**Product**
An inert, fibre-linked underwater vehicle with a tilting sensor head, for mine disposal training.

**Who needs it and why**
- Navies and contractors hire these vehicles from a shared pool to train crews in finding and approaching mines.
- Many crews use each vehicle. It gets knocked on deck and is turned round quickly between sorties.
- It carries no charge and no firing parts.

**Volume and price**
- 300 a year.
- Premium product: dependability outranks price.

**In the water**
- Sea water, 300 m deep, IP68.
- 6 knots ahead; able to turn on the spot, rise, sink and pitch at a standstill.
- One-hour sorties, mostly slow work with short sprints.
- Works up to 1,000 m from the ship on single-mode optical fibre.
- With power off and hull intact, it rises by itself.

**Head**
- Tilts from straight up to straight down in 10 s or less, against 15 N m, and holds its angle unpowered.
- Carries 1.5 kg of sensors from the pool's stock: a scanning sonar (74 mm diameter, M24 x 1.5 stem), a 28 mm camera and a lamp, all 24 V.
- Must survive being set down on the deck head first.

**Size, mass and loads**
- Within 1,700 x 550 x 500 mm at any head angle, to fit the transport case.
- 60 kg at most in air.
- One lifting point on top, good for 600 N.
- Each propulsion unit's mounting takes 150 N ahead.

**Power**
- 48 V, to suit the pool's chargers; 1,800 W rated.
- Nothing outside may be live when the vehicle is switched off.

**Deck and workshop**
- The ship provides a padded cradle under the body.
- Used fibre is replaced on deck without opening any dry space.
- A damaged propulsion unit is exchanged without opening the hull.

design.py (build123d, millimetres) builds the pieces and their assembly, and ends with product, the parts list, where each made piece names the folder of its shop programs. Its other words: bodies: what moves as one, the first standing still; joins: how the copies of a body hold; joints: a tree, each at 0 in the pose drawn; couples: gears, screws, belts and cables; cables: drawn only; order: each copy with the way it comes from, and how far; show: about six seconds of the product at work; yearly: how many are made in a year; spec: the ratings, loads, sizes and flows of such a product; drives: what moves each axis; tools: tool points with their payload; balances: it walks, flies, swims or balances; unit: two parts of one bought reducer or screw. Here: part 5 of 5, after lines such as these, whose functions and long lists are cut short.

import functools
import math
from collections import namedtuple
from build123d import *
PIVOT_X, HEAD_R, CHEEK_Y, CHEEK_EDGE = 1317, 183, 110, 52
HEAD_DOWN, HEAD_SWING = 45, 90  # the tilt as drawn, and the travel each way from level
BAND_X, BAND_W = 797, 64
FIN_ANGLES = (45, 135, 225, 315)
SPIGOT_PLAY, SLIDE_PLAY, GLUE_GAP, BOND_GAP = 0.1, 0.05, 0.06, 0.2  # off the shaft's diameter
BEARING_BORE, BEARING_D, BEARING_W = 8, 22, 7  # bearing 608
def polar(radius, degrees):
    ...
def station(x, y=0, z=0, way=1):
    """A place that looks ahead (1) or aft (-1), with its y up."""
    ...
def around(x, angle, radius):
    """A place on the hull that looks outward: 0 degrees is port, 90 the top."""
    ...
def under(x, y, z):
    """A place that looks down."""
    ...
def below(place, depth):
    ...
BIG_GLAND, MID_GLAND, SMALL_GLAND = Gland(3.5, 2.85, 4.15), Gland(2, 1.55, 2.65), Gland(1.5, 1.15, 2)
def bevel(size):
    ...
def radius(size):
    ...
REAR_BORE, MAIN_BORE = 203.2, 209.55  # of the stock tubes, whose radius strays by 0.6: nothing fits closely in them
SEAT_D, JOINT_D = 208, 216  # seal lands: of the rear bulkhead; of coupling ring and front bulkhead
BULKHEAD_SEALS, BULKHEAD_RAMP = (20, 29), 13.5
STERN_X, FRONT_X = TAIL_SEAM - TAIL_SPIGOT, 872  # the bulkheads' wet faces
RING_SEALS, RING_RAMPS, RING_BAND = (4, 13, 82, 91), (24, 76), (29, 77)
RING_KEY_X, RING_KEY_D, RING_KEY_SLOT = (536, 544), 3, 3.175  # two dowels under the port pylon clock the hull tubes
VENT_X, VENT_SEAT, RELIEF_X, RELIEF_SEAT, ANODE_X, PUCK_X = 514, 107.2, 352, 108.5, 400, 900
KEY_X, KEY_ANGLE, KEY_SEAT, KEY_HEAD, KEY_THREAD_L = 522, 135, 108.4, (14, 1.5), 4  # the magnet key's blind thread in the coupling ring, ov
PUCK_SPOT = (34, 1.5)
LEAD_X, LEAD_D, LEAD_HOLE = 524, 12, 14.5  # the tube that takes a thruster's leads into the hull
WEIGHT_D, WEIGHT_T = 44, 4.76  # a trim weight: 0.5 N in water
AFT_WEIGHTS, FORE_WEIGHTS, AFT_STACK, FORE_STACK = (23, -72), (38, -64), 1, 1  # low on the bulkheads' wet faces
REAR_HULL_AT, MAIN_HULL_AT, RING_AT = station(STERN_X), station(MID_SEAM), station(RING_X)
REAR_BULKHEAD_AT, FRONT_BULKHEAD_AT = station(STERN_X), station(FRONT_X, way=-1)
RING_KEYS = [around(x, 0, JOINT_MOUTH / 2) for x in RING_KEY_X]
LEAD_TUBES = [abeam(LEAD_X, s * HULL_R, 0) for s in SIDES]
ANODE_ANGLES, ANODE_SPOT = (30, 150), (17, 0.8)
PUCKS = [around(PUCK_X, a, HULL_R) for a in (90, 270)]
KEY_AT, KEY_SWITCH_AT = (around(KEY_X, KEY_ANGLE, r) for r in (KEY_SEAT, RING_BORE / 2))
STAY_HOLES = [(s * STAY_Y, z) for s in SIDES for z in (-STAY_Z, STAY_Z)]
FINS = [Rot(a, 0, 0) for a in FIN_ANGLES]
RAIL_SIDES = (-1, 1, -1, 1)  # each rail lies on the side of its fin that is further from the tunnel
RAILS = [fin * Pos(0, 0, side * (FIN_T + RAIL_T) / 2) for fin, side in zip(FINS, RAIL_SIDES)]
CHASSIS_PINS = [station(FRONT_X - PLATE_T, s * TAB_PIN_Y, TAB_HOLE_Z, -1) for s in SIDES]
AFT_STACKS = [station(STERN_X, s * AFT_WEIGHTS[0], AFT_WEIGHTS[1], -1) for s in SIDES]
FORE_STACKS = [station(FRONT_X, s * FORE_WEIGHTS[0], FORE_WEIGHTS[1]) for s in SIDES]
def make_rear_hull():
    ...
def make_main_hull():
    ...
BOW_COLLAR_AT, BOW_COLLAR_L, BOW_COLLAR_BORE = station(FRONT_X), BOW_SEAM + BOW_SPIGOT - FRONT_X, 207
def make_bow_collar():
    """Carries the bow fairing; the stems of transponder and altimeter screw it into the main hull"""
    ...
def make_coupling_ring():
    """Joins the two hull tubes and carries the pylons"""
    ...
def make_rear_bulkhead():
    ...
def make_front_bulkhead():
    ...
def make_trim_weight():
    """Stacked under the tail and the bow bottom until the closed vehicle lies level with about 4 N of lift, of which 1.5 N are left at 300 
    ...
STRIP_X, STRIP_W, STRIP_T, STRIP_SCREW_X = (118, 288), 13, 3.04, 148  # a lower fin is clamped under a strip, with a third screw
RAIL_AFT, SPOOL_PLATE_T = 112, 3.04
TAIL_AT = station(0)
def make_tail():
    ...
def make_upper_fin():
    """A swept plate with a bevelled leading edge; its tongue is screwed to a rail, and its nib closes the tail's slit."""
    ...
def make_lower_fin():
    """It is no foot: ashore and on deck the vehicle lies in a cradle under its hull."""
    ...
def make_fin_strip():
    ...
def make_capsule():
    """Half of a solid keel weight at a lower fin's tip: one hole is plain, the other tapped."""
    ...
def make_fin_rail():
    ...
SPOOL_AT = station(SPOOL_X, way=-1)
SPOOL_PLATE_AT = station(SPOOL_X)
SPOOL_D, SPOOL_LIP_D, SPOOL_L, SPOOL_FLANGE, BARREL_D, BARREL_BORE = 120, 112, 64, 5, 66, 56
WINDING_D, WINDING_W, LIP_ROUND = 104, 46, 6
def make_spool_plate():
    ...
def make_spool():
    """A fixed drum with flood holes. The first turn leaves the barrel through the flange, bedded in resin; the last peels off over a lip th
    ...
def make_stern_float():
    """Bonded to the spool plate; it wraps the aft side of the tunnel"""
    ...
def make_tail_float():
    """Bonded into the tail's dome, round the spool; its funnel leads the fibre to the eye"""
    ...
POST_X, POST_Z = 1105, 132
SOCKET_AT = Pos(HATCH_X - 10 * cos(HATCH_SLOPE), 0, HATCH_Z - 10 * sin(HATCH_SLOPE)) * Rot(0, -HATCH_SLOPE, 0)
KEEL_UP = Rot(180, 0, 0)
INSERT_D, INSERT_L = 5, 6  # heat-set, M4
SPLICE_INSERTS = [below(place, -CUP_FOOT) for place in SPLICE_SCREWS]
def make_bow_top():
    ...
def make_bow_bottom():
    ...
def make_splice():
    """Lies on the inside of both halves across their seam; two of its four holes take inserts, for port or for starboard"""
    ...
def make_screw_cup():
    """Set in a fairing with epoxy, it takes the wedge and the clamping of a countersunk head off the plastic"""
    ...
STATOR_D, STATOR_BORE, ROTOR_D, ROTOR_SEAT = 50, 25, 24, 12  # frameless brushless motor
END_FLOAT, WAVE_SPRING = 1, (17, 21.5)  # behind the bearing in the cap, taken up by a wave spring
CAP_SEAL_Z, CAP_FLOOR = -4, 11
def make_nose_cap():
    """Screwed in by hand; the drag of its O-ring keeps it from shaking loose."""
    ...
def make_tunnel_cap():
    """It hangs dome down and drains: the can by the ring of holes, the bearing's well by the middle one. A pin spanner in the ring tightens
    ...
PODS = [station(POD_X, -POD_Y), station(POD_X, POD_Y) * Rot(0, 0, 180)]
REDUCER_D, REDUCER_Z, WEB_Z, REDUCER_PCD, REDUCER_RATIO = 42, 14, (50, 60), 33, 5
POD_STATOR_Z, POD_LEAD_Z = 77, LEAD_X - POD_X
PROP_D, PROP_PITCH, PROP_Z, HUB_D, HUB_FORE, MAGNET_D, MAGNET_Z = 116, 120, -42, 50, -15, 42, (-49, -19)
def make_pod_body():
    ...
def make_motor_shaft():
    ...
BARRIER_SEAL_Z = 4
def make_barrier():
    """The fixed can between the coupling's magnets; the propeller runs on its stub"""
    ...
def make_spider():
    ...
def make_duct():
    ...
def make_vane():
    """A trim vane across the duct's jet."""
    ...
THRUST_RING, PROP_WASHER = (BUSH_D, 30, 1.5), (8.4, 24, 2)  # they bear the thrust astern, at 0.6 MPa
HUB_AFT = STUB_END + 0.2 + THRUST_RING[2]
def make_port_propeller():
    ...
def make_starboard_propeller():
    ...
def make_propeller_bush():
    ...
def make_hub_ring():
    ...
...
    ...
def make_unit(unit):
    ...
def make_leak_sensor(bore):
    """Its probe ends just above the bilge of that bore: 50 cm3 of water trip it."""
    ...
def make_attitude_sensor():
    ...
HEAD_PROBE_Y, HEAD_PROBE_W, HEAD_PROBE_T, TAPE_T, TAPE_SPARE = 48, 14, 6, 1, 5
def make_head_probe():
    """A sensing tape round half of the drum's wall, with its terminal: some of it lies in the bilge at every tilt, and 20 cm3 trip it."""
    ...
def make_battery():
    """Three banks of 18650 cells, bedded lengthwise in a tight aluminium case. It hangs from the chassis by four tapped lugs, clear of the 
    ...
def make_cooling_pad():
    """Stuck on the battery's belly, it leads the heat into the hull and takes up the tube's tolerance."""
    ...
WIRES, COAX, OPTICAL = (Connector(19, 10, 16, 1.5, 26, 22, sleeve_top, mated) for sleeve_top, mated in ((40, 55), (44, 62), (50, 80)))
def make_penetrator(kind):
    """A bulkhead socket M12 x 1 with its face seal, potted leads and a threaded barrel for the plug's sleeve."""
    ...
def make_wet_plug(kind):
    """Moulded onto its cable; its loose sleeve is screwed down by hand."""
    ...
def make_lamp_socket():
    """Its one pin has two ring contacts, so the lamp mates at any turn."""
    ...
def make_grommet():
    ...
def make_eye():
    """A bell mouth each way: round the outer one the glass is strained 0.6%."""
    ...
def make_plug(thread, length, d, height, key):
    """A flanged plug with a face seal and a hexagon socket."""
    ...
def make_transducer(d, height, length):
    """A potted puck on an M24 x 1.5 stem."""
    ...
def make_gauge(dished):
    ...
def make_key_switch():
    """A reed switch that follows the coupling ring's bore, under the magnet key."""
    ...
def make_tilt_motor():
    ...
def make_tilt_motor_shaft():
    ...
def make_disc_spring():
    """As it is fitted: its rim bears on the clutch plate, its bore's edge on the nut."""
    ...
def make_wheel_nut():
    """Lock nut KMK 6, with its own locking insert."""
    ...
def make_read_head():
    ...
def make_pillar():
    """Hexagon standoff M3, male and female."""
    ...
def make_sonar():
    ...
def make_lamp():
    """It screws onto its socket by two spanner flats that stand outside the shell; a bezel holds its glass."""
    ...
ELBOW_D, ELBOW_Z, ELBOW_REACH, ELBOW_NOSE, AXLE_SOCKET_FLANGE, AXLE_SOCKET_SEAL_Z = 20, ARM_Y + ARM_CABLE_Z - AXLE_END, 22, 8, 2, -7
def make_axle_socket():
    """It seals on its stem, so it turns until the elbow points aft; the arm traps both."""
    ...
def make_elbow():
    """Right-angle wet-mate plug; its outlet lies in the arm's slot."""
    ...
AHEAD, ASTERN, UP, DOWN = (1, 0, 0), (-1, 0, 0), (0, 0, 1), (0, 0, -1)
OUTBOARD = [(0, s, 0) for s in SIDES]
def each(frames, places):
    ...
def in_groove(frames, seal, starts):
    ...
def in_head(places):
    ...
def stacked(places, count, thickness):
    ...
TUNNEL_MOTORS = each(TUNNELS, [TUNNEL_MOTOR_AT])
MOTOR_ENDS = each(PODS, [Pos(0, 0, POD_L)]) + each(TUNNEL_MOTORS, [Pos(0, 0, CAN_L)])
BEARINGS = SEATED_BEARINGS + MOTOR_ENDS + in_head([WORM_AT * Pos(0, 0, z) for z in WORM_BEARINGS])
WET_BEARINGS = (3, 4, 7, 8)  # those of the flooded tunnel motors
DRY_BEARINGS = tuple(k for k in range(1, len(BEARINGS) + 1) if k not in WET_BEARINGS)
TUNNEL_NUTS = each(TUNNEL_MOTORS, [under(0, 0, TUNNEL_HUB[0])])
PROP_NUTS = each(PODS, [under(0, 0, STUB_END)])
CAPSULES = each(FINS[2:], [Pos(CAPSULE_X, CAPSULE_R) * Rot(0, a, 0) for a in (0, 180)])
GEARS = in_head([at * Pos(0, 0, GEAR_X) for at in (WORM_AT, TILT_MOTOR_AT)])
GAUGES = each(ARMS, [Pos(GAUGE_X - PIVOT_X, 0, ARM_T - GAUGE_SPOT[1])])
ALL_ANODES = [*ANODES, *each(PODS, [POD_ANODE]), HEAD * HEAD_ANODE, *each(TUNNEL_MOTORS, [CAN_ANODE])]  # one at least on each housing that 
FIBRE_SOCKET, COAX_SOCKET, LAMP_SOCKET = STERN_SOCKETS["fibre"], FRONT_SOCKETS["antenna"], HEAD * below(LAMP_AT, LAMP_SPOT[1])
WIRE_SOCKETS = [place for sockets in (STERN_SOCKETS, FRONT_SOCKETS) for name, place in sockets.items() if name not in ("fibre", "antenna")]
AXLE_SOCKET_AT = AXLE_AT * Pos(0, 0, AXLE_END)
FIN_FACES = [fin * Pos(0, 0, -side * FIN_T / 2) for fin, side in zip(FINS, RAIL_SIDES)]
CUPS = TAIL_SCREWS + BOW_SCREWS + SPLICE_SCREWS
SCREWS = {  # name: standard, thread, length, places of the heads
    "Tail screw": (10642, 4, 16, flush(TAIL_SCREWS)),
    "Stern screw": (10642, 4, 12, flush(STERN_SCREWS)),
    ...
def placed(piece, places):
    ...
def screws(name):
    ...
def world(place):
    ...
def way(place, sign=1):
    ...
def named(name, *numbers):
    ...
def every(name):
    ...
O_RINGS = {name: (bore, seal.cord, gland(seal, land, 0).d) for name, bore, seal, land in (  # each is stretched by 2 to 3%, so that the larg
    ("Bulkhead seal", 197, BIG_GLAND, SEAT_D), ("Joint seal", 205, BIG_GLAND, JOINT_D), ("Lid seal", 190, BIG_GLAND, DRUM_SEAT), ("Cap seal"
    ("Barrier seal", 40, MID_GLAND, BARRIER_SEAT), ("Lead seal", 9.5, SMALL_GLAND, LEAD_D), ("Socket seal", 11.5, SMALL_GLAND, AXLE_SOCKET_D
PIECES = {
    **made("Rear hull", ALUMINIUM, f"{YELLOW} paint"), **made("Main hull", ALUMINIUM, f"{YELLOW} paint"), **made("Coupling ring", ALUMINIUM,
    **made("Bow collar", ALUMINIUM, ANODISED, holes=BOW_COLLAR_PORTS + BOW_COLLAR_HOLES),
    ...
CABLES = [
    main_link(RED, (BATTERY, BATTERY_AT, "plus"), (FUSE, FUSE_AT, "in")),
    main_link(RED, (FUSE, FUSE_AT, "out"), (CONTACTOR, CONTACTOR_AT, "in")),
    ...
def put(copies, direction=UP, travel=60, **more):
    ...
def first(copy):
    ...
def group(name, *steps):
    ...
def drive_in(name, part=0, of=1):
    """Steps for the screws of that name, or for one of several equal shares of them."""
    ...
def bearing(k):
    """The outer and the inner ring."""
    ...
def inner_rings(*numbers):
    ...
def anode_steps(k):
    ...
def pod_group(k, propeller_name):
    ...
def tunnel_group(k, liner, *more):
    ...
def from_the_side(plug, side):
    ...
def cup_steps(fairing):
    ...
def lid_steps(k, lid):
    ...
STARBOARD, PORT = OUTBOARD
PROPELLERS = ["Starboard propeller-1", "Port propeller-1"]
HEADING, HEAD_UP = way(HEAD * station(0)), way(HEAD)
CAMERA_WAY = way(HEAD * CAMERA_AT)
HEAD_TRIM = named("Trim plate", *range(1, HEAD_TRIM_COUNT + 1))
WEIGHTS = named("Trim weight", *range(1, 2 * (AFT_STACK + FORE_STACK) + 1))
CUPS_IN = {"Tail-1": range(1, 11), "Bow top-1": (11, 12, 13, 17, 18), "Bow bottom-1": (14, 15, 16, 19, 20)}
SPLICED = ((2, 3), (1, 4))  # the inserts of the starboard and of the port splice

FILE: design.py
HEAD_GROUP = group(
    "head", *lid_steps(1, "Starboard lid-1"), put(named("Stop pin", 1, 2), PORT, 30),
    group("axle", first("Axle-1"), put("Stop finger-1", DOWN, 30),
          *(put(copy, PORT, 200) for copy in ("Clutch plate-1", "Worm wheel-1", "Clutch plate-2", "Disc spring-1", "Wheel nut-1")), put("Encoder ring-1", PORT, 70),
          group("axle socket", first("Axle socket-1"), put("Socket seal-1", STARBOARD, 10)), put("@axle socket", PORT, 15)),
    put("@axle", PORT, 80),
    group("tilt drive", first("Worm bracket-1"), put("Worm shim-1", HEADING, 85), put(bearing(9), HEADING, 85), put("Worm-1", HEADING, 85), put(bearing(10), HEADING, 35),
          group("gearmotor", first("Motor plate-1"), put(["Tilt motor-1", "Tilt motor shaft-1"], [-v for v in HEADING], 30), *drive_in("Tilt motor screw")),
          put("@gearmotor", HEADING, 130), *drive_in("Motor plate screw"), put("Spur gear-1", HEADING, 25), put("Pinion-1", HEADING, 25), *drive_in("Gear screw")),
    {"put": ["@tilt drive"], "path": [list(8.3 * Vector(HEAD_UP) + Vector(PORT) / 2), [0, 230, 0]]}, put(named("Bracket pin", 1, 2), PORT, 60), *drive_in("Bracket screw"),
    put("Drum-1", PORT, 240), *drive_in("Lid screw", 0, 2), put("Head probe-1", PORT, 70),
    group("camera", first("Camera tube-1"), put("Camera seal-1", [-v for v in CAMERA_WAY], 20)), put("@camera", CAMERA_WAY, 25), put("Camera-1", CAMERA_WAY, 65),
    group("window", first("Window-1"), put("Window seal-1", CAMERA_WAY, 15)), put("@window", CAMERA_WAY, 20), put("Bezel-1", CAMERA_WAY, 15),
    put("Sonar-1", HEAD * SONAR_AT, 25), put("Lamp socket-1", CAMERA_WAY, 25), put("Vent plug-2", HEAD * HEAD_VENT_AT, 20), *anode_steps(5),
    group("port lid", *lid_steps(2, "Port lid-1"), put(named("Pillar", 1, 2, 3, 4), STARBOARD, 25), put("Head board-1", STARBOARD, 25), *drive_in("Head board screw"),
          put("Read head-1", STARBOARD, 25), *drive_in("Encoder screw"), *(put(plate, STARBOARD, 25) for plate in HEAD_TRIM), *drive_in("Head trim screw")),
    put("@port lid", PORT, 80), *drive_in("Lid screw", 1, 2),
    *(step for k, shell in ((1, "Starboard shell-1"), (2, "Port shell-1")) for step in (
        group(f"shell {k}", first(shell), put(f"Head float-{k}", OUTBOARD[2 - k], 120)), put(f"@shell {k}", OUTBOARD[k - 1], 150), *drive_in("Shell screw", k - 1, 2))),
    *(put(f"Thrust washer-{k}", OUTBOARD[k - 1], 30) for k in (1, 2)), put("Elbow-1", PORT, 15), put("Lamp-1", CAMERA_WAY, 100), put(named("Keeper", 1, 2), AHEAD, 40),
    *(step for k, plug_name in ((1, "Depth gauge-1"), (2, "Blanking plug-1")) for step in (
        group(f"arm {k}", first(f"Arm-{k}"), put(named("Arm float", 2 * k - 1, 2 * k), OUTBOARD[2 - k], 30), put(plug_name, OUTBOARD[k - 1], 20)), put(f"@arm {k}", OUTBOARD[k - 1], 40), *drive_in("Keeper screw", k - 1, 2))))
# Service: four joint screws free the main hull, and the whole fore body slides ahead off battery and controller. A pod pulls off its plug once its straps are open.
# The tail comes off aft for the aft weights and the spool, whose lead unplugs at the rear bulkhead and lifts sideways out of float and plate.
# The bow's halves come off past the arms, the top on its two leads; four screws from above then free the tunnel with its float, which is lifted aside on its lead.
# That opens the collar's well, 207 wide with 180 before it, to the hand: for the plugs and the fore weights. Two plugs and four arm screws then free the head.
ORDER = [
    first("Rear bulkhead-1"), put(named("Bulkhead seal", 1, 2), AHEAD, 30), put(["Penetrator-1", "Fibre penetrator-1"], ASTERN, 25),
    group("chassis", first("Chassis-1"), put(named("Controller post", 1, 2, 3, 4), DOWN, 15), put(named("Runner", 1, 2), DOWN, 20), *drive_in("Runner screw")),
    put("@chassis", AHEAD, 40), {"put": every("Chassis screw"), "path": [[36, 0, 0], [0, 0, 120]]},
    put(["Fuse-1", "Contactor-1", "Bus-1", "Converter-1", "Leak sensor-1"], DOWN, 80), *drive_in("Hanger screw"),
    put([*named("Flank driver", 1, 2), *named("Tunnel driver", 1, 2), "Link-1", "Radio-1", "Charge guard-1"], UP, 40), *drive_in("Deck screw"),
    put("Controller-1", UP, 30), *drive_in("Controller screw"), put("Rear hull-1", AHEAD, 580), *drive_in("Stern screw"),
    group("ring", first("Coupling ring-1"), put(named("Joint seal", 1, 2), ASTERN, 25), put(named("Joint seal", 3, 4), AHEAD, 25), put(named("Ring key", 1, 2), PORT, 15), put("Key switch-1", AHEAD, 70)), put("@ring", AHEAD, 390),
    *(step for k in (1, 2) for step in (
        group(f"lead tube {k}", first(f"Lead tube-{k}"), put(f"Motor plug-{k}", OUTBOARD[k - 1], 25), put(f"Lead seal-{2 * k - 1}", OUTBOARD[2 - k], 10), put(f"Lead seal-{2 * k}", OUTBOARD[k - 1], 25)),
        put(f"@lead tube {k}", OUTBOARD[k - 1], 30))),
    put("Bay sensor-1", DOWN, 80), *drive_in("Bay screw"), put("Battery-1", DOWN, 90), *drive_in("Battery screw"), put(named("Cooling pad", 1, 2), DOWN, 15),
    group("front bulkhead", first("Front bulkhead-1"), put(named("Joint seal", 5, 6), ASTERN, 30), put(named("Chassis pin", 1, 2), ASTERN, 40),
          put([*named("Penetrator", *range(2, 8)), "Coax penetrator-1"], AHEAD, 25), put("Attitude sensor-1", ASTERN, 40), *drive_in("Attitude screw")),
    group("fore hull", first("Main hull-1"), put("@front bulkhead", AHEAD, 140), *drive_in("Frame screw")), put("@fore hull", AHEAD, 330), *drive_in("Joint screw"),
    *(put(f"Pylon-{k}", OUTBOARD[k - 1], 70) for k in (1, 2)), *drive_in("Pylon screw"),
    put("Bow collar-1", AHEAD, 80), put(["Vent plug-1", "Relief valve-1"], UP, 25), *anode_steps(1), *anode_steps(2),
    group("band", first("Band-1"), *(put(f"Root stud-{k}", stud, 15) for k, stud in enumerate(BAND_STUDS, 1)), put("Doubler-1", UP, 20), put("Handle block-1", UP, 20), put("Handle-1", (0.707, 0, 0.707), 20), put("Buffer-1", ASTERN, 20)),
    {"put": ["Band pad-1"], "in_place": "wound"}, put("@band", AHEAD, 230), *drive_in("Band screw"), put(named("Band nut", 1, 2), way(SCREWS["Band screw"][3][0], -1), 15),
    *(put(f"{name}-{k}", stud, 30) for k, stud in enumerate(BAND_STUDS, 1) for name in ("Root block", "Root nut")), put("Transponder-1", UP, 30), put("Altimeter-1", DOWN, 45),
    *(put(weight, ASTERN, 20) for weight in WEIGHTS[:2 * AFT_STACK]), *drive_in("Aft trim screw"),
    put(named("Stern stay", 1, 2, 3, 4), ASTERN, 20), put(named("Fin rail", 1, 2, 3, 4), ASTERN, 20), *drive_in("Rail screw"),
    tunnel_group(1, "Stern liner-1", put("Liner float-1", AHEAD, 60)), put("@tunnel 1", ASTERN, 180), *drive_in("Ear screw", 0, 2), from_the_side("Wet plug-1", PORT),
    *(put(name, (0, *polar(1, angle)), 40) for name, angle in zip(named("Upper fin", 1, 2) + named("Lower fin", 1, 2), FIN_ANGLES)), *drive_in("Fin screw"),
    *(put(f"Fin strip-{k - 1}", (0, *polar(1, FIN_ANGLES[k])), 220) for k in (2, 3)), *drive_in("Strip screw"),
    *(put(f"Capsule-{k + 1}", place, 15) for k, place in enumerate(CAPSULES)), *drive_in("Capsule screw"),
    put("Stern float-1", ASTERN, 130), put("Spool plate-1", ASTERN, 80), *drive_in("Spool plate screw"),
    group("spool", first("Spool-1"), {"put": ["Fibre winding-1"], "in_place": "wound"}), put("@spool", ASTERN, 80), *drive_in("Spool screw"),
    from_the_side("Fibre plug-1", PORT),
    group("tail", first("Tail-1"), *cup_steps("Tail-1"), put("Eye-1", AHEAD, 330), put("Tail float-1", AHEAD, 320)),
    put("@tail", ASTERN, 300), *drive_in("Tail screw"),
    *(step for k, name in enumerate(PROPELLERS, 1) for step in (pod_group(k, name), put(f"@thruster {k}", OUTBOARD[k - 1], 40), {"put": named("Strap", 2 * k - 1, 2 * k), "in_place": "threaded"})),
    *(put(weight, AHEAD, 90) for weight in WEIGHTS[2 * AFT_STACK:]), *drive_in("Fore trim screw"),
    put(named("Bow stay", 1, 2), AHEAD, 100), *drive_in("Stay screw"), *(put(f"{name}-{k}", OUTBOARD[k - 1], 20) for name in ("Stay float", "Saddle") for k in (1, 2)), *drive_in("Saddle screw"),
    HEAD_GROUP, put("@head", AHEAD, 500), *drive_in("Arm screw"), {"put": [*named("Wet plug", *range(2, 8)), "Coax plug-1"], "path": [[90, 0, 0], [0, 0, 160]]},
    tunnel_group(2, "Bow liner-1", put("Bow float-1", UP, 130)), put("@tunnel 2", UP, 260), *drive_in("Ear screw", 1, 2),
    group("bow top", first("Bow top-1"), *cup_steps("Bow top-1"), put("Antenna-1", UP, 25), put("Antenna nut-1", DOWN, 25), put("Charge socket-1", SOCKET_AT, 30), put("Socket nut-1", way(SOCKET_AT, -1), 20),
          *(step for k, inserts in enumerate(SPLICED, 1) for step in (
              group(f"splice {k}", first(f"Splice-{k}"), *(put(f"Splice insert-{n}", SPLICE_INSERTS[n - 1], 10) for n in inserts)), put(f"@splice {k}", DOWN, 60))), *drive_in("Splice screw", 0, 2)),
    put("@bow top", UP, 260), group("bow bottom", first("Bow bottom-1"), *cup_steps("Bow bottom-1")), put("@bow bottom", DOWN, 240),
    *drive_in("Bow screw"), *drive_in("Splice screw", 1, 2), put("Magnet key-1", KEY_AT, 15)]

HEAD_COPIES = [
    *(f"{name}-1" for name in ("Starboard shell", "Port shell", "Drum", "Starboard lid", "Port lid", "Worm bracket", "Motor plate", "Tilt motor", "Head board", "Read head", "Sonar", "Lamp",
                               "Camera", "Camera tube", "Camera seal", "Window", "Window seal", "Bezel", "Head probe", "Worm shim")),
    "Lamp socket-1", "Vent plug-2", "Anode-5", "Anode screw-5",
    *(copy for name in ("Head float", "Head bush", "Lid seal", "Stop pin", "Bracket pin") for copy in named(name, 1, 2)),
    *named("Axle seal", 1, 2, 3, 4), *named("Pillar", 1, 2, 3, 4), *HEAD_TRIM, bearing(9)[0], bearing(10)[0],
    *(copy for name in ("Head board screw", "Lid screw", "Shell screw", "Bracket screw", "Motor plate screw", "Tilt motor screw", "Encoder screw", "Head trim screw") for copy in every(name))]
FLANKS, TUNNEL_NAMES = ("starboard", "port"), ("stern tunnel", "bow tunnel")
MOTOR_HOUSINGS = named("Pod body", 1, 2) + named("Motor can", 1, 2)
MOTOR_SHAFTS = named("Motor shaft", 1, 2) + named("Tunnel shaft", 1, 2)
STATORS, ROTORS = (named(f"Flank {part}", 1, 2) + named(f"Tunnel {part}", 1, 2) for part in ("stator", "rotor"))


def hinge(name, on, moves, place, **more):
    return {"name": name, "type": "hinge", "on": on, "moves": moves, "at": world(place), "axis": way(place), **more}


def at_work(seconds, tilt, ahead, turn_by, stern, bow):
    return {"move": {"tilt": tilt, "starboard thruster": 360 * (ahead + turn_by), "port thruster": -360 * (ahead - turn_by), "stern tunnel": 360 * stern, "bow tunnel": 360 * bow}, "seconds": seconds}


if __name__ == "__main__":
    rings = {name: make_o_ring(*size) for name, size in O_RINGS.items()}
    assembly = Compound(children=[
        *placed(make_rear_hull(), [REAR_HULL_AT]),  # Rear hull
        *placed(make_main_hull(), [MAIN_HULL_AT]),  # Main hull
        *placed(make_bow_collar(), [BOW_COLLAR_AT]),  # Bow collar
        *placed(make_coupling_ring(), [RING_AT]),  # Coupling ring
        *placed(make_rear_bulkhead(), [REAR_BULKHEAD_AT]),  # Rear bulkhead
        *placed(make_front_bulkhead(), [FRONT_BULKHEAD_AT]),  # Front bulkhead
        *placed(rings["Bulkhead seal"], in_groove([REAR_BULKHEAD_AT], BIG_GLAND, BULKHEAD_SEALS)),  # Bulkhead seal
        *placed(rings["Joint seal"], in_groove([RING_AT], BIG_GLAND, RING_SEALS) + in_groove([FRONT_BULKHEAD_AT], BIG_GLAND, BULKHEAD_SEALS)),  # Joint seal
        *placed(make_dowel(RING_KEY_D, 10), [below(place, 7.2) for place in RING_KEYS]),  # Ring key
        *placed(make_penetrator(WIRES), WIRE_SOCKETS),  # Penetrator
        *placed(make_penetrator(COAX), [COAX_SOCKET]),  # Coax penetrator
        *placed(make_penetrator(OPTICAL), [FIBRE_SOCKET]),  # Fibre penetrator
        *placed(make_wet_plug(WIRES), WIRE_SOCKETS),  # Wet plug
        *placed(make_wet_plug(COAX), [COAX_SOCKET]),  # Coax plug
        *placed(make_wet_plug(OPTICAL), [FIBRE_SOCKET]),  # Fibre plug
        *placed(make_trim_weight(), stacked(AFT_STACKS, AFT_STACK, WEIGHT_T) + stacked(FORE_STACKS, FORE_STACK, WEIGHT_T)),  # Trim weight
        *placed(make_plug(10, 10, 18, 7.8, 6), [around(VENT_X, 90, VENT_SEAT), HEAD * below(HEAD_VENT_AT, LAMP_SPOT[1])]),  # Vent plug
        *placed(make_plug(16, 7, 26, 3, 8), [around(RELIEF_X, 90, RELIEF_SEAT)]),  # Relief valve
        *placed(revolved((4.5, 0), (16, 0), (16, 3, bevel(1)), (9.36, 3), (4.5, 0.57)), [below(place, ANODE_SPOT[1]) for place in ALL_ANODES]),  # Anode
        *placed(make_transducer(56, 31, 18), [below(PUCKS[0], PUCK_SPOT[1])]),  # Transponder
        *placed(make_transducer(44, 5, 30), [below(PUCKS[1], PUCK_SPOT[1])]),  # Altimeter
        *placed(make_tail(), [TAIL_AT]),  # Tail
        *placed(make_eye(), [TAIL_AT]),  # Eye
        *placed(make_key_switch(), [KEY_SWITCH_AT]),  # Key switch
        *placed(make_plug(12, KEY_THREAD_L, *KEY_HEAD, 5), [KEY_AT]),  # Magnet key
        *placed(make_upper_fin(), FINS[:2]),  # Upper fin
        *placed(make_lower_fin(), FINS[2:]),  # Lower fin
        *placed(make_capsule(), CAPSULES),  # Capsule
        *placed(make_fin_rail(), RAILS),  # Fin rail
        *placed(make_fin_strip(), [FIN_FACES[k] * Pos(0, 0, -RAIL_SIDES[k] * STRIP_T / 2) for k in (2, 3)]),  # Fin strip
        *placed(make_spool_plate(), [SPOOL_PLATE_AT]),  # Spool plate
        *placed(make_spool(), [SPOOL_AT]),  # Spool
        *placed(tube(BARREL_D, WINDING_D, SPOOL_FLANGE, SPOOL_FLANGE + WINDING_W), [SPOOL_AT]),  # Fibre winding

        *placed(make_stern_float(), [station(RAIL_AFT)]),  # Stern float
        *placed(make_tail_float(), [TAIL_AT]),  # Tail float
        *placed(make_bow_top(), [Pos()]),  # Bow top
        *placed(make_bow_bottom(), [KEEL_UP]),  # Bow bottom
        *placed(make_splice(), [KEEL_UP, Pos()]),  # Splice
        *placed(tube(4, INSERT_D, -INSERT_L, 0), SPLICE_INSERTS),  # Splice insert
        *placed(make_screw_cup(), CUPS),  # Screw cup
        *placed(revolved((0, -14), (6, -14), (6, 0), (18, 0), (18, 29, bevel(2)), (11, 29), (11, 47, bevel(1.5)), (7.5, 47), (6, 64, radius(2.5)), (0, 64)), [Pos(POST_X, 0, POST_Z)]),  # Antenna
        *placed(make_lock_nut(6), [under(POST_X, 0, POST_Z - 3)]),  # Antenna nut
        *placed(make_plug(12, 14, 21, 10, 6), [SOCKET_AT]),  # Charge socket
        *placed(tube(12, 18, 0, 4), [SOCKET_AT * under(0, 0, -3)]),  # Socket nut
        *placed(make_pylon(), LEAD_TUBES),  # Pylon
        *placed(make_lead_tube(), LEAD_TUBES),  # Lead tube
        *placed(make_motor_plug(), each(LEAD_TUBES, [Pos(0, 0, LEAD_TUBE_END)])),  # Motor plug
        *placed(rings["Lead seal"], in_groove(LEAD_TUBES, SMALL_GLAND, LEAD_SEAL_Z)),  # Lead seal
        *placed(make_strap(), each(LEAD_TUBES, [Pos(x - LEAD_X, 0) for x in STRAP_X])),  # Strap
        *placed(make_pod_body(), PODS),  # Pod body
        *placed(make_nose_cap(), MOTOR_ENDS[:2]),  # Nose cap
        *placed(make_tunnel_cap(), MOTOR_ENDS[2:]),  # Tunnel cap
        *placed(rings["Cap seal"], in_groove(MOTOR_ENDS[:2], SMALL_GLAND, [CAP_SEAL_Z])),  # Cap seal
        *placed(tube(*WAVE_SPRING, BEARING_W, BEARING_W + END_FLOAT), MOTOR_ENDS),  # Wave spring
        *placed(make_race(BEARING_D, 12.6), [BEARINGS[k - 1] for k in DRY_BEARINGS]),  # Outer ring
        *placed(make_race(BEARING_BORE, 12.5), [BEARINGS[k - 1] for k in DRY_BEARINGS]),  # Inner ring
        *placed(make_race(BEARING_D, 12.6), [BEARINGS[k - 1] for k in WET_BEARINGS]),  # Wet outer ring
        *placed(make_race(BEARING_BORE, 12.5), [BEARINGS[k - 1] for k in WET_BEARINGS]),  # Wet inner ring
        *placed(make_flank_stator(), each(PODS, [Pos(0, 0, POD_STATOR_Z)])),  # Flank stator
        *placed(tube(ROTOR_SEAT, ROTOR_D, 1, 37), each(PODS, [Pos(0, 0, POD_STATOR_Z)])),  # Flank rotor
        *placed(make_motor_shaft(), PODS),  # Motor shaft
        *placed(make_reducer_housing(), PODS),  # Reducer housing
        *placed(make_reducer_input(), PODS),  # Reducer input
        *placed(make_reducer_output(), PODS),  # Reducer output
        *placed(make_inner_magnets(), PODS),  # Inner magnets
        *placed(make_barrier(), PODS),  # Barrier
        *placed(rings["Barrier seal"], in_groove(PODS, MID_GLAND, [BARRIER_SEAL_Z])),  # Barrier seal
        *placed(make_spider(), PODS),  # Spider
        *placed(make_starboard_propeller(), PODS[:1]),  # Starboard propeller
        *placed(make_port_propeller(), PODS[1:]),  # Port propeller
        *placed(tube(31, MAGNET_D, *MAGNET_Z), PODS),  # Outer magnets
        *placed(make_propeller_bush(), PODS),  # Propeller bush
        *placed(make_hub_ring(), PODS),  # Hub ring
        *placed(tube(*THRUST_RING[:2], HUB_AFT - THRUST_RING[2], HUB_AFT), PODS),  # Thrust ring
        *placed(tube(*PROP_WASHER[:2], 0, PROP_WASHER[2]), PROP_NUTS),  # Propeller washer
        *placed(make_lock_nut(8), [below(place, -PROP_WASHER[2]) for place in PROP_NUTS]),  # Propeller nut
        *placed(make_duct(), PODS),  # Duct
        *placed(make_vane(), PODS),  # Vane
        *placed(make_stern_liner(), TUNNELS[:1]),  # Stern liner
        *placed(make_bow_liner(), TUNNELS[1:]),  # Bow liner
        *placed(make_stern_stay(), [station(STERN_X, y, z, -1) for y, z in STAY_HOLES]),  # Stern stay
        *placed(make_bow_stay(), BOW_STAYS),  # Bow stay
        *placed(make_bow_float(), TUNNELS[1:]),  # Bow float
        *placed(make_stay_float(), [Pos(STAY_FLOAT_X, 0, 0) * Rot(0, 0, a) for a in (180, 0)]),  # Stay float
        *placed(make_liner_float(), TUNNELS[:1]),  # Liner float
        *placed(make_grommet(), each(TUNNELS, [GROMMET_AT])),  # Lead grommet
        *placed(make_motor_can(), TUNNEL_MOTORS),  # Motor can
        *placed(make_tunnel_stator(), each(TUNNEL_MOTORS, [Pos(0, 0, CAN_STATOR_Z)])),  # Tunnel stator
        *placed(tube(ROTOR_SEAT, ROTOR_D, 1, 27), each(TUNNEL_MOTORS, [Pos(0, 0, CAN_STATOR_Z)])),  # Tunnel rotor
        *placed(make_tunnel_shaft(), TUNNEL_MOTORS),  # Tunnel shaft
        *placed(make_tunnel_propeller(), TUNNEL_MOTORS),  # Tunnel propeller
        *placed(tube(6.4, 12, 0, 1.6), TUNNEL_NUTS),  # Tunnel washer
        *placed(make_lock_nut(6), [below(place, -1.6) for place in TUNNEL_NUTS]),  # Tunnel nut
        *placed(make_band(), [BAND_AT]),  # Band
        *placed(make_band_pad(), [BAND_AT]),  # Band pad
        *placed(make_doubler(), [station(BAND_X) * Rot(0, 0, 90)]),  # Doubler
        *placed(make_lock_nut(5), [BAND_AT * place * under(0, 0, -2 * EAR_Y) for place in BAND_SCREWS]),  # Band nut
        *placed(make_handle_block(), [BLOCK_AT]),  # Handle block
        *placed(make_handle(), [BLOCK_AT]),  # Handle
        *placed(make_buffer(), [BLOCK_AT * BUFFER_AT]),  # Buffer
        *placed(make_root_block(), ROOT_BLOCKS),  # Root block
        *placed(revolved((0, 0), (STUD_FLANGE[0], 0), STUD_FLANGE, (STUD_D, STUD_FLANGE[1]), (STUD_D, STUD_L, bevel(0.5)), (0, STUD_L)), BAND_STUDS),  # Root stud
        *placed(make_lock_nut(STUD_D), each(ROOT_BLOCKS, [ROOT_SEAT])),  # Root nut
        *placed(make_saddle(), SADDLES),  # Saddle
        *placed(make_arm(), ARMS),  # Arm
        *placed(make_arm_float(), each(ARMS, ARM_FLOATS)),  # Arm float
        *placed(make_gauge(True), GAUGES[:1]),  # Depth gauge
        *placed(make_gauge(False), GAUGES[1:]),  # Blanking plug
        *placed(make_keeper(), ARMS),  # Keeper
        *placed(tube(*THRUST_WASHER[:2], -KEEPER_T - THRUST_WASHER[2], -KEEPER_T), ARMS),  # Thrust washer
        *placed(make_axle(), [AXLE_AT]),  # Axle
        *placed(make_axle_socket(), [AXLE_SOCKET_AT]),  # Axle socket
        *placed(rings["Socket seal"], in_groove([AXLE_SOCKET_AT], SMALL_GLAND, [AXLE_SOCKET_SEAL_Z])),  # Socket seal
        *placed(make_elbow(), [AXLE_SOCKET_AT]),  # Elbow
        *placed(make_dowel(STOP_D, 30), [below(AXLE_AT * AXLE_STOP[0].place, 12)]),  # Stop finger
        *placed(make_worm_wheel(), [AXLE_AT * Pos(0, 0, WHEEL_Y)]),  # Worm wheel
        *placed(make_clutch_plate(), [AXLE_AT * Pos(0, 0, y) for y in (CLUTCH_BACK, CLUTCH_FRONT - CLUTCH_T)]),  # Clutch plate
        *placed(make_disc_spring(), [AXLE_AT * Pos(0, 0, CLUTCH_FRONT)]),  # Disc spring
        *placed(make_wheel_nut(), [AXLE_AT * Pos(0, 0, WHEEL_NUT_Y)]),  # Wheel nut
        *placed(tube(AXLE_BODY_D + GLUE_GAP, 48, 72, 80), [AXLE_AT]),  # Encoder ring
        *placed(make_starboard_shell(), in_head(SHELLS[:1])),  # Starboard shell
        *placed(make_port_shell(), in_head(SHELLS[1:])),  # Port shell
        *placed(make_head_float(), in_head(HEAD_FLOATS)),  # Head float
        *placed(make_drum(), [HEAD * DRUM_AT]),  # Drum
        *placed(make_starboard_lid(), in_head(LIDS[:1])),  # Starboard lid
        *placed(make_port_lid(), in_head(LIDS[1:])),  # Port lid
        *placed(rings["Lid seal"], in_groove(in_head(LIDS), BIG_GLAND, [LID_SEAL_Z])),  # Lid seal
        *placed(make_head_bush(), in_head(LIDS)),  # Head bush
        *placed(make_shaft_seal(*ROTARY_SEAL), each(in_head(LIDS), [under(0, 0, k * ROTARY_SEAL[2] - LID_BOSS[1]) for k in (1, 2)])),  # Axle seal
        *placed(make_dowel(STOP_D, STOP_PIN_L), in_head([below(place, 9) for place in STOP_PINS])),  # Stop pin
        *placed(make_worm_bracket(), [HEAD * BRACKET_AT]),  # Worm bracket
        *placed(tube(*WORM_SHIM[:2], WORM_SEAT_FLOOR, WORM_SEAT_FLOOR + WORM_SHIM[2]), [HEAD * WORM_AT]),  # Worm shim
        *placed(make_dowel(BRACKET_PIN_D, 20), in_head([below(place, 20) for place in BRACKET_PINS])),  # Bracket pin
        *placed(make_worm(), [HEAD * WORM_AT]),  # Worm
        *placed(make_spur_gear(), GEARS[:1]),  # Spur gear
        *placed(make_pinion(), GEARS[1:]),  # Pinion
        *placed(make_motor_plate(), [HEAD * MOTOR_PLATE_AT]),  # Motor plate
        *placed(make_tilt_motor(), [HEAD * TILT_MOTOR_AT]),  # Tilt motor
        *placed(make_tilt_motor_shaft(), [HEAD * TILT_MOTOR_AT]),  # Tilt motor shaft
        *placed(make_read_head(), [HEAD * ENCODER_AT]),  # Read head
        *placed(make_pillar(), in_head(HEAD_STANDOFFS)),  # Pillar
        *placed(make_head_board(), [HEAD * HEAD_BOARD_AT]),  # Head board
        *placed(make_head_probe(), [HEAD * Pos(0, HEAD_PROBE_Y, 0)]),  # Head probe
        *placed(make_trim_plate(), stacked([HEAD * HEAD_TRIM_AT], HEAD_TRIM_COUNT, TRIM_T)),  # Trim plate
        *placed(make_camera_tube(), [HEAD * CAMERA_TUBE_AT]),  # Camera tube
        *placed(tube(*BONDED_SEAL[:2], -BONDED_SEAL[2], 0), [HEAD * CAMERA_TUBE_AT]),  # Camera seal
        *placed(revolved((0, CAMERA_Z), (CAMERA_D, CAMERA_Z), (CAMERA_D, WINDOW_Z - 0.1), (22, WINDOW_Z - 0.1), (12, WINDOW_Z - 4), (0, WINDOW_Z - 3)), [HEAD * CAMERA_TUBE_AT]),  # Camera
        *placed(make_window(), [HEAD * CAMERA_TUBE_AT * Pos(0, 0, WINDOW_Z)]),  # Window
        *placed(rings["Window seal"], in_groove([HEAD * CAMERA_TUBE_AT], SMALL_GLAND, [WINDOW_Z + WINDOW_SEAL_Z])),  # Window seal
        *placed(make_bezel(), [HEAD * CAMERA_TUBE_AT * Pos(0, 0, CAMERA_TUBE_L)]),  # Bezel
        *placed(make_sonar(), [HEAD * below(SONAR_AT, SONAR_SPOT[1])]),  # Sonar
        *placed(make_lamp_socket(), [LAMP_SOCKET]),  # Lamp socket
        *placed(make_lamp(), [LAMP_SOCKET]),  # Lamp
        *placed(make_chassis(), [CHASSIS_AT]),  # Chassis
        *placed(make_runner(), RUNNERS),  # Runner
        *placed(make_chassis_pin(), CHASSIS_PINS),  # Chassis pin
        *placed(tube(3, 4.2, 0, CONTROLLER_LIFT), CONTROLLER_POSTS),  # Controller post
        *placed(make_controller(), [CONTROLLER_AT]),  # Controller
        *placed(make_battery(), [BATTERY_AT]),  # Battery
        *placed(make_cooling_pad(), [station(COOLING_PAD_X) * Rot(0, 0, a) for a in COOLING_PAD_ANGLES]),  # Cooling pad
        *placed(make_unit(FUSE), [FUSE_AT]),  # Fuse
        *placed(make_unit(CONTACTOR), [CONTACTOR_AT]),  # Contactor
        *placed(make_unit(BUS), [BUS_AT]),  # Bus
        *placed(make_unit(CONVERTER), [CONVERTER_AT]),  # Converter
        *placed(make_leak_sensor(REAR_BORE), LEAK_SENSORS[:1]),  # Leak sensor
        *placed(make_leak_sensor(JOINT_D), LEAK_SENSORS[1:]),  # Bay sensor
        *placed(make_unit(FLANK_DRIVER), FLANK_DRIVERS),  # Flank driver
        *placed(make_unit(TUNNEL_DRIVER), TUNNEL_DRIVERS),  # Tunnel driver
        *placed(make_unit(LINK), [LINK_AT]),  # Link
        *placed(make_attitude_sensor(), [ATTITUDE_AT]),  # Attitude sensor
        *placed(make_unit(RADIO), [RADIO_AT]),  # Radio
        *placed(make_unit(CHARGE_GUARD), [CHARGE_GUARD_AT]),  # Charge guard
        *screws("Tail screw"),  # Tail screw
        *screws("Stern screw"),  # Stern screw
        *screws("Frame screw"),  # Frame screw
        *screws("Joint screw"),  # Joint screw
        *screws("Saddle screw"),  # Saddle screw
        *screws("Splice screw"),  # Splice screw
        *screws("Bow screw"),  # Bow screw
        *screws("Arm screw"),  # Arm screw
        *screws("Keeper screw"),  # Keeper screw
        *screws("Band screw"),  # Band screw
        *screws("Anode screw"),  # Anode screw
        *screws("Pylon screw"),  # Pylon screw
        *screws("Rail screw"),  # Rail screw
        *screws("Fin screw"),  # Fin screw
        *screws("Strip screw"),  # Strip screw
        *screws("Capsule screw"),  # Capsule screw
        *screws("Spool plate screw"),  # Spool plate screw
        *screws("Spool screw"),  # Spool screw
        *screws("Reducer screw"),  # Reducer screw
        *screws("Magnet screw"),  # Magnet screw
        *screws("Spider screw"),  # Spider screw
        *screws("Duct screw"),  # Duct screw
        *screws("Vane screw"),  # Vane screw
        *screws("Tunnel motor screw"),  # Tunnel motor screw
        *screws("Ear screw"),  # Ear screw
        *screws("Stay screw"),  # Stay screw
        *screws("Attitude screw"),  # Attitude screw
        *screws("Chassis screw"),  # Chassis screw
        *screws("Battery screw"),  # Battery screw
        *screws("Hanger screw"),  # Hanger screw
        *screws("Bay screw"),  # Bay screw
        *screws("Runner screw"),  # Runner screw
        *screws("Deck screw"),  # Deck screw
        *screws("Controller screw"),  # Controller screw
        *screws("Head board screw"),  # Head board screw
        *screws("Lid screw"),  # Lid screw
        *screws("Shell screw"),  # Shell screw
        *screws("Bracket screw"),  # Bracket screw
        *screws("Motor plate screw"),  # Motor plate screw
        *screws("Tilt motor screw"),  # Tilt motor screw
        *screws("Gear screw"),  # Gear screw
        *screws("Encoder screw"),  # Encoder screw
        *screws("Aft trim screw"),  # Aft trim screw
        *screws("Fore trim screw"),  # Fore trim screw
        *screws("Head trim screw"),  # Head trim screw
    ])

product = {
    "name": "Underwater vehicle, inert version",
    "yearly": 300,
    "pieces": PIECES,
    "bodies": {
        "hull": [],
        "head": HEAD_COPIES,
        "worm": ["Worm-1", "Spur gear-1", "Gear screw-1", *inner_rings(9, 10)],
        "tilt rotor": ["Tilt motor shaft-1", "Pinion-1", "Gear screw-2"],
        **{f"{side} propeller": [PROPELLERS[k - 1], *(f"{name}-{k}" for name in ("Outer magnets", "Propeller bush", "Hub ring", "Thrust ring", "Inner magnets", "Magnet screw", "Reducer output"))]
           for k, side in enumerate(FLANKS, 1)},
        **{f"{side} rotor": [*(f"{name}-{k}" for name in ("Motor shaft", "Flank rotor", "Reducer input")), *inner_rings(k, k + 4)] for k, side in enumerate(FLANKS, 1)},
        **{f"{tunnel} rotor": [*(f"Tunnel {name}-{k}" for name in ("shaft", "rotor", "propeller", "washer", "nut")), *inner_rings(k + 2, k + 6)] for k, tunnel in enumerate(TUNNEL_NAMES, 1)}},
    "joins": [
        *([bearing(k)[0], housing, "press"] for k, housing in ((3, "Motor can-1"), (4, "Motor can-2"), (9, "Worm bracket-1"), (10, "Worm bracket-1"))),  # those in the pods and the caps slide
        *([bearing(k)[1], shaft, "press"] for k, shaft in enumerate(2 * MOTOR_SHAFTS + 2 * ["Worm-1"], 1)),
        *([stator, housing, "glue"] for stator, housing in zip(STATORS, MOTOR_HOUSINGS)), *([rotor, shaft, "glue"] for rotor, shaft in zip(ROTORS, MOTOR_SHAFTS)),
        *(join for k in (1, 2) for join in (
            [f"Outer magnets-{k}", PROPELLERS[k - 1], "glue"], [f"Propeller bush-{k}", PROPELLERS[k - 1], "glue"], [f"Hub ring-{k}", PROPELLERS[k - 1], "glue"],
            [f"Thrust ring-{k}", PROPELLERS[k - 1], "glue"], [f"Motor plug-{k}", f"Lead tube-{k}", "glue"], [f"Ring key-{k}", "Coupling ring-1", "press"],
            [f"Inner magnets-{k}", f"Outer magnets-{k}", "magnet"],  # they don't touch: the field carries the torque through the barrier, so reducer output and propeller count as one body
            [f"Lead grommet-{k}", ("Stern liner-1", "Bow liner-1")[k - 1], "glue"], [f"Cooling pad-{k}", "Battery-1", "glue"], [f"Stay float-{k}", f"Bow stay-{k}", "glue"],
            *([strip, f"Arm-{k}", "glue"] for strip in named("Arm float", 2 * k - 1, 2 * k)), [f"Head float-{k}", ("Starboard shell-1", "Port shell-1")[k - 1], "glue"],
            [f"Root stud-{k}", "Band-1", "weld"],  # stud welding
            [f"Chassis pin-{k}", "Front bulkhead-1", "press"], [f"Stop pin-{k}", "Starboard lid-1", "press"], [f"Bracket pin-{k}", "Starboard lid-1", "press"],
            *([f"Strap-{n}", f"Pod body-{k}", "clamp"] for n in (2 * k - 1, 2 * k)), *([f"Strap-{n}", f"Pylon-{k}", "clamp"] for n in (2 * k - 1, 2 * k)),
            *([copy, ("Starboard lid-1", "Port lid-1")[k - 1], "press"] for copy in (f"Head bush-{k}", *named("Axle seal", 2 * k - 1, 2 * k))))),
        *([post, "Chassis-1", "press"] for post in named("Controller post", 1, 2, 3, 4)),
        *([f"Splice insert-{n}", f"Splice-{k}", "press"] for k, inserts in enumerate(SPLICED, 1) for n in inserts),
        *([f"Screw cup-{n}", fairing, "glue"] for fairing, cups in CUPS_IN.items() for n in cups), ["Bow float-1", "Bow liner-1", "glue"], ["Liner float-1", "Stern liner-1", "glue"],
        ["Camera-1", "Camera tube-1", "glue"], ["Head probe-1", "Drum-1", "glue"], ["Key switch-1", "Coupling ring-1", "glue"], ["Elbow-1", "Axle socket-1", "press"],
        ["Stop finger-1", "Axle-1", "press"], ["Encoder ring-1", "Axle-1", "glue"], ["Eye-1", "Tail-1", "glue"], ["Tail float-1", "Tail-1", "glue"], ["Stern float-1", "Spool plate-1", "glue"], ["Fibre winding-1", "Spool-1", "linked"],
        ["Doubler-1", "Band-1", "weld"], ["Handle block-1", "Doubler-1", "weld"], ["Handle-1", "Handle block-1", "weld"],  # TIG, the doubler all round
        ["Band pad-1", "Main hull-1", "glue"], ["Band-1", "Band pad-1", "clamp"]],  # the pad is self-adhesive
    "joints": [
        hinge("tilt", "hull", "head", AXLE_AT, range=[-HEAD_SWING - HEAD_DOWN, HEAD_SWING - HEAD_DOWN]),
        hinge("worm", "head", "worm", HEAD * WORM_AT), hinge("tilt rotor", "head", "tilt rotor", HEAD * TILT_MOTOR_AT * Pos(0, 0, GEAR_X)),
        *(hinge(f"{side} thruster", "hull", f"{side} propeller", pod * Pos(0, 0, PROP_Z)) for side, pod in zip(FLANKS, PODS)),
        *(hinge(f"{side} rotor", "hull", f"{side} rotor", pod * Pos(0, 0, POD_STATOR_Z)) for side, pod in zip(FLANKS, PODS)),
        *(hinge(tunnel, "hull", f"{tunnel} rotor", at) for tunnel, at in zip(TUNNEL_NAMES, TUNNELS))],
    "couples": [
        {"follows": "worm", "drive": "tilt", "ratio": WHEEL_TEETH, "between": ["Worm-1", "Worm wheel-1"]},
        {"follows": "tilt rotor", "drive": "worm", "ratio": -GEAR_TEETH / PINION_TEETH, "between": ["Pinion-1", "Spur gear-1"]},
        *({"follows": f"{side} rotor", "drive": f"{side} thruster", "ratio": REDUCER_RATIO, "between": [f"Reducer input-{k}", f"Reducer output-{k}"], "unit": True} for k, side in enumerate(FLANKS, 1))],
    "drives": [
        {"joint": "tilt", "by": ["Tilt motor-1", "Tilt motor shaft-1"], "rated": 15, "peak": 25, "speed": 21, "brake": False},
        *({"joint": f"{side} thruster", "by": [STATORS[k], ROTORS[k]], "rated": 2, "peak": 3, "speed": 18000, "brake": False} for k, side in enumerate(FLANKS)),
        *({"joint": tunnel, "by": [STATORS[k], ROTORS[k]], "rated": 0.4, "peak": 0.7, "speed": 19200, "brake": False} for k, tunnel in enumerate(TUNNEL_NAMES, 2))],
    "tools": [{"on": "Bezel-1", "at": world(HEAD * outward(CAMERA_ANGLE, HEAD_R)), "payload_kg": 1.5}],
    # It swims, with its centre of gravity 10 below its centre of buoyancy, which rights it with up to 5.0 N m. In a turn the propellers' torques add,
    # so the controller keeps their sum under 0.9 N m: 10 degrees of heel, with 12 N m of yaw for some 30 degrees a second on the spot.
    "balances": True,
    "cables": CABLES,
    "order": ORDER,
    "show": [at_work(1.5, -45, 3, 0, 0, 0), at_work(1.5, -135, 4, 0, 2, 2), at_work(2, 45, 4, 2, 0, 4), at_work(1, 0, 5, 2, -1, 3)],
    "spec": {"size": [1500, 500, 430], "grams": 50000, "volts": 48, "watts": 1800, "ip": 68, "run_hours": 1,
             "loads": [{"on": "Handle-1", "newtons": 600, "way": list(UP)}, {"joint": "tilt", "newton_metres": 15}, *({"on": pod, "newtons": 150, "way": list(AHEAD)} for pod in named("Pod body", 1, 2))]}}
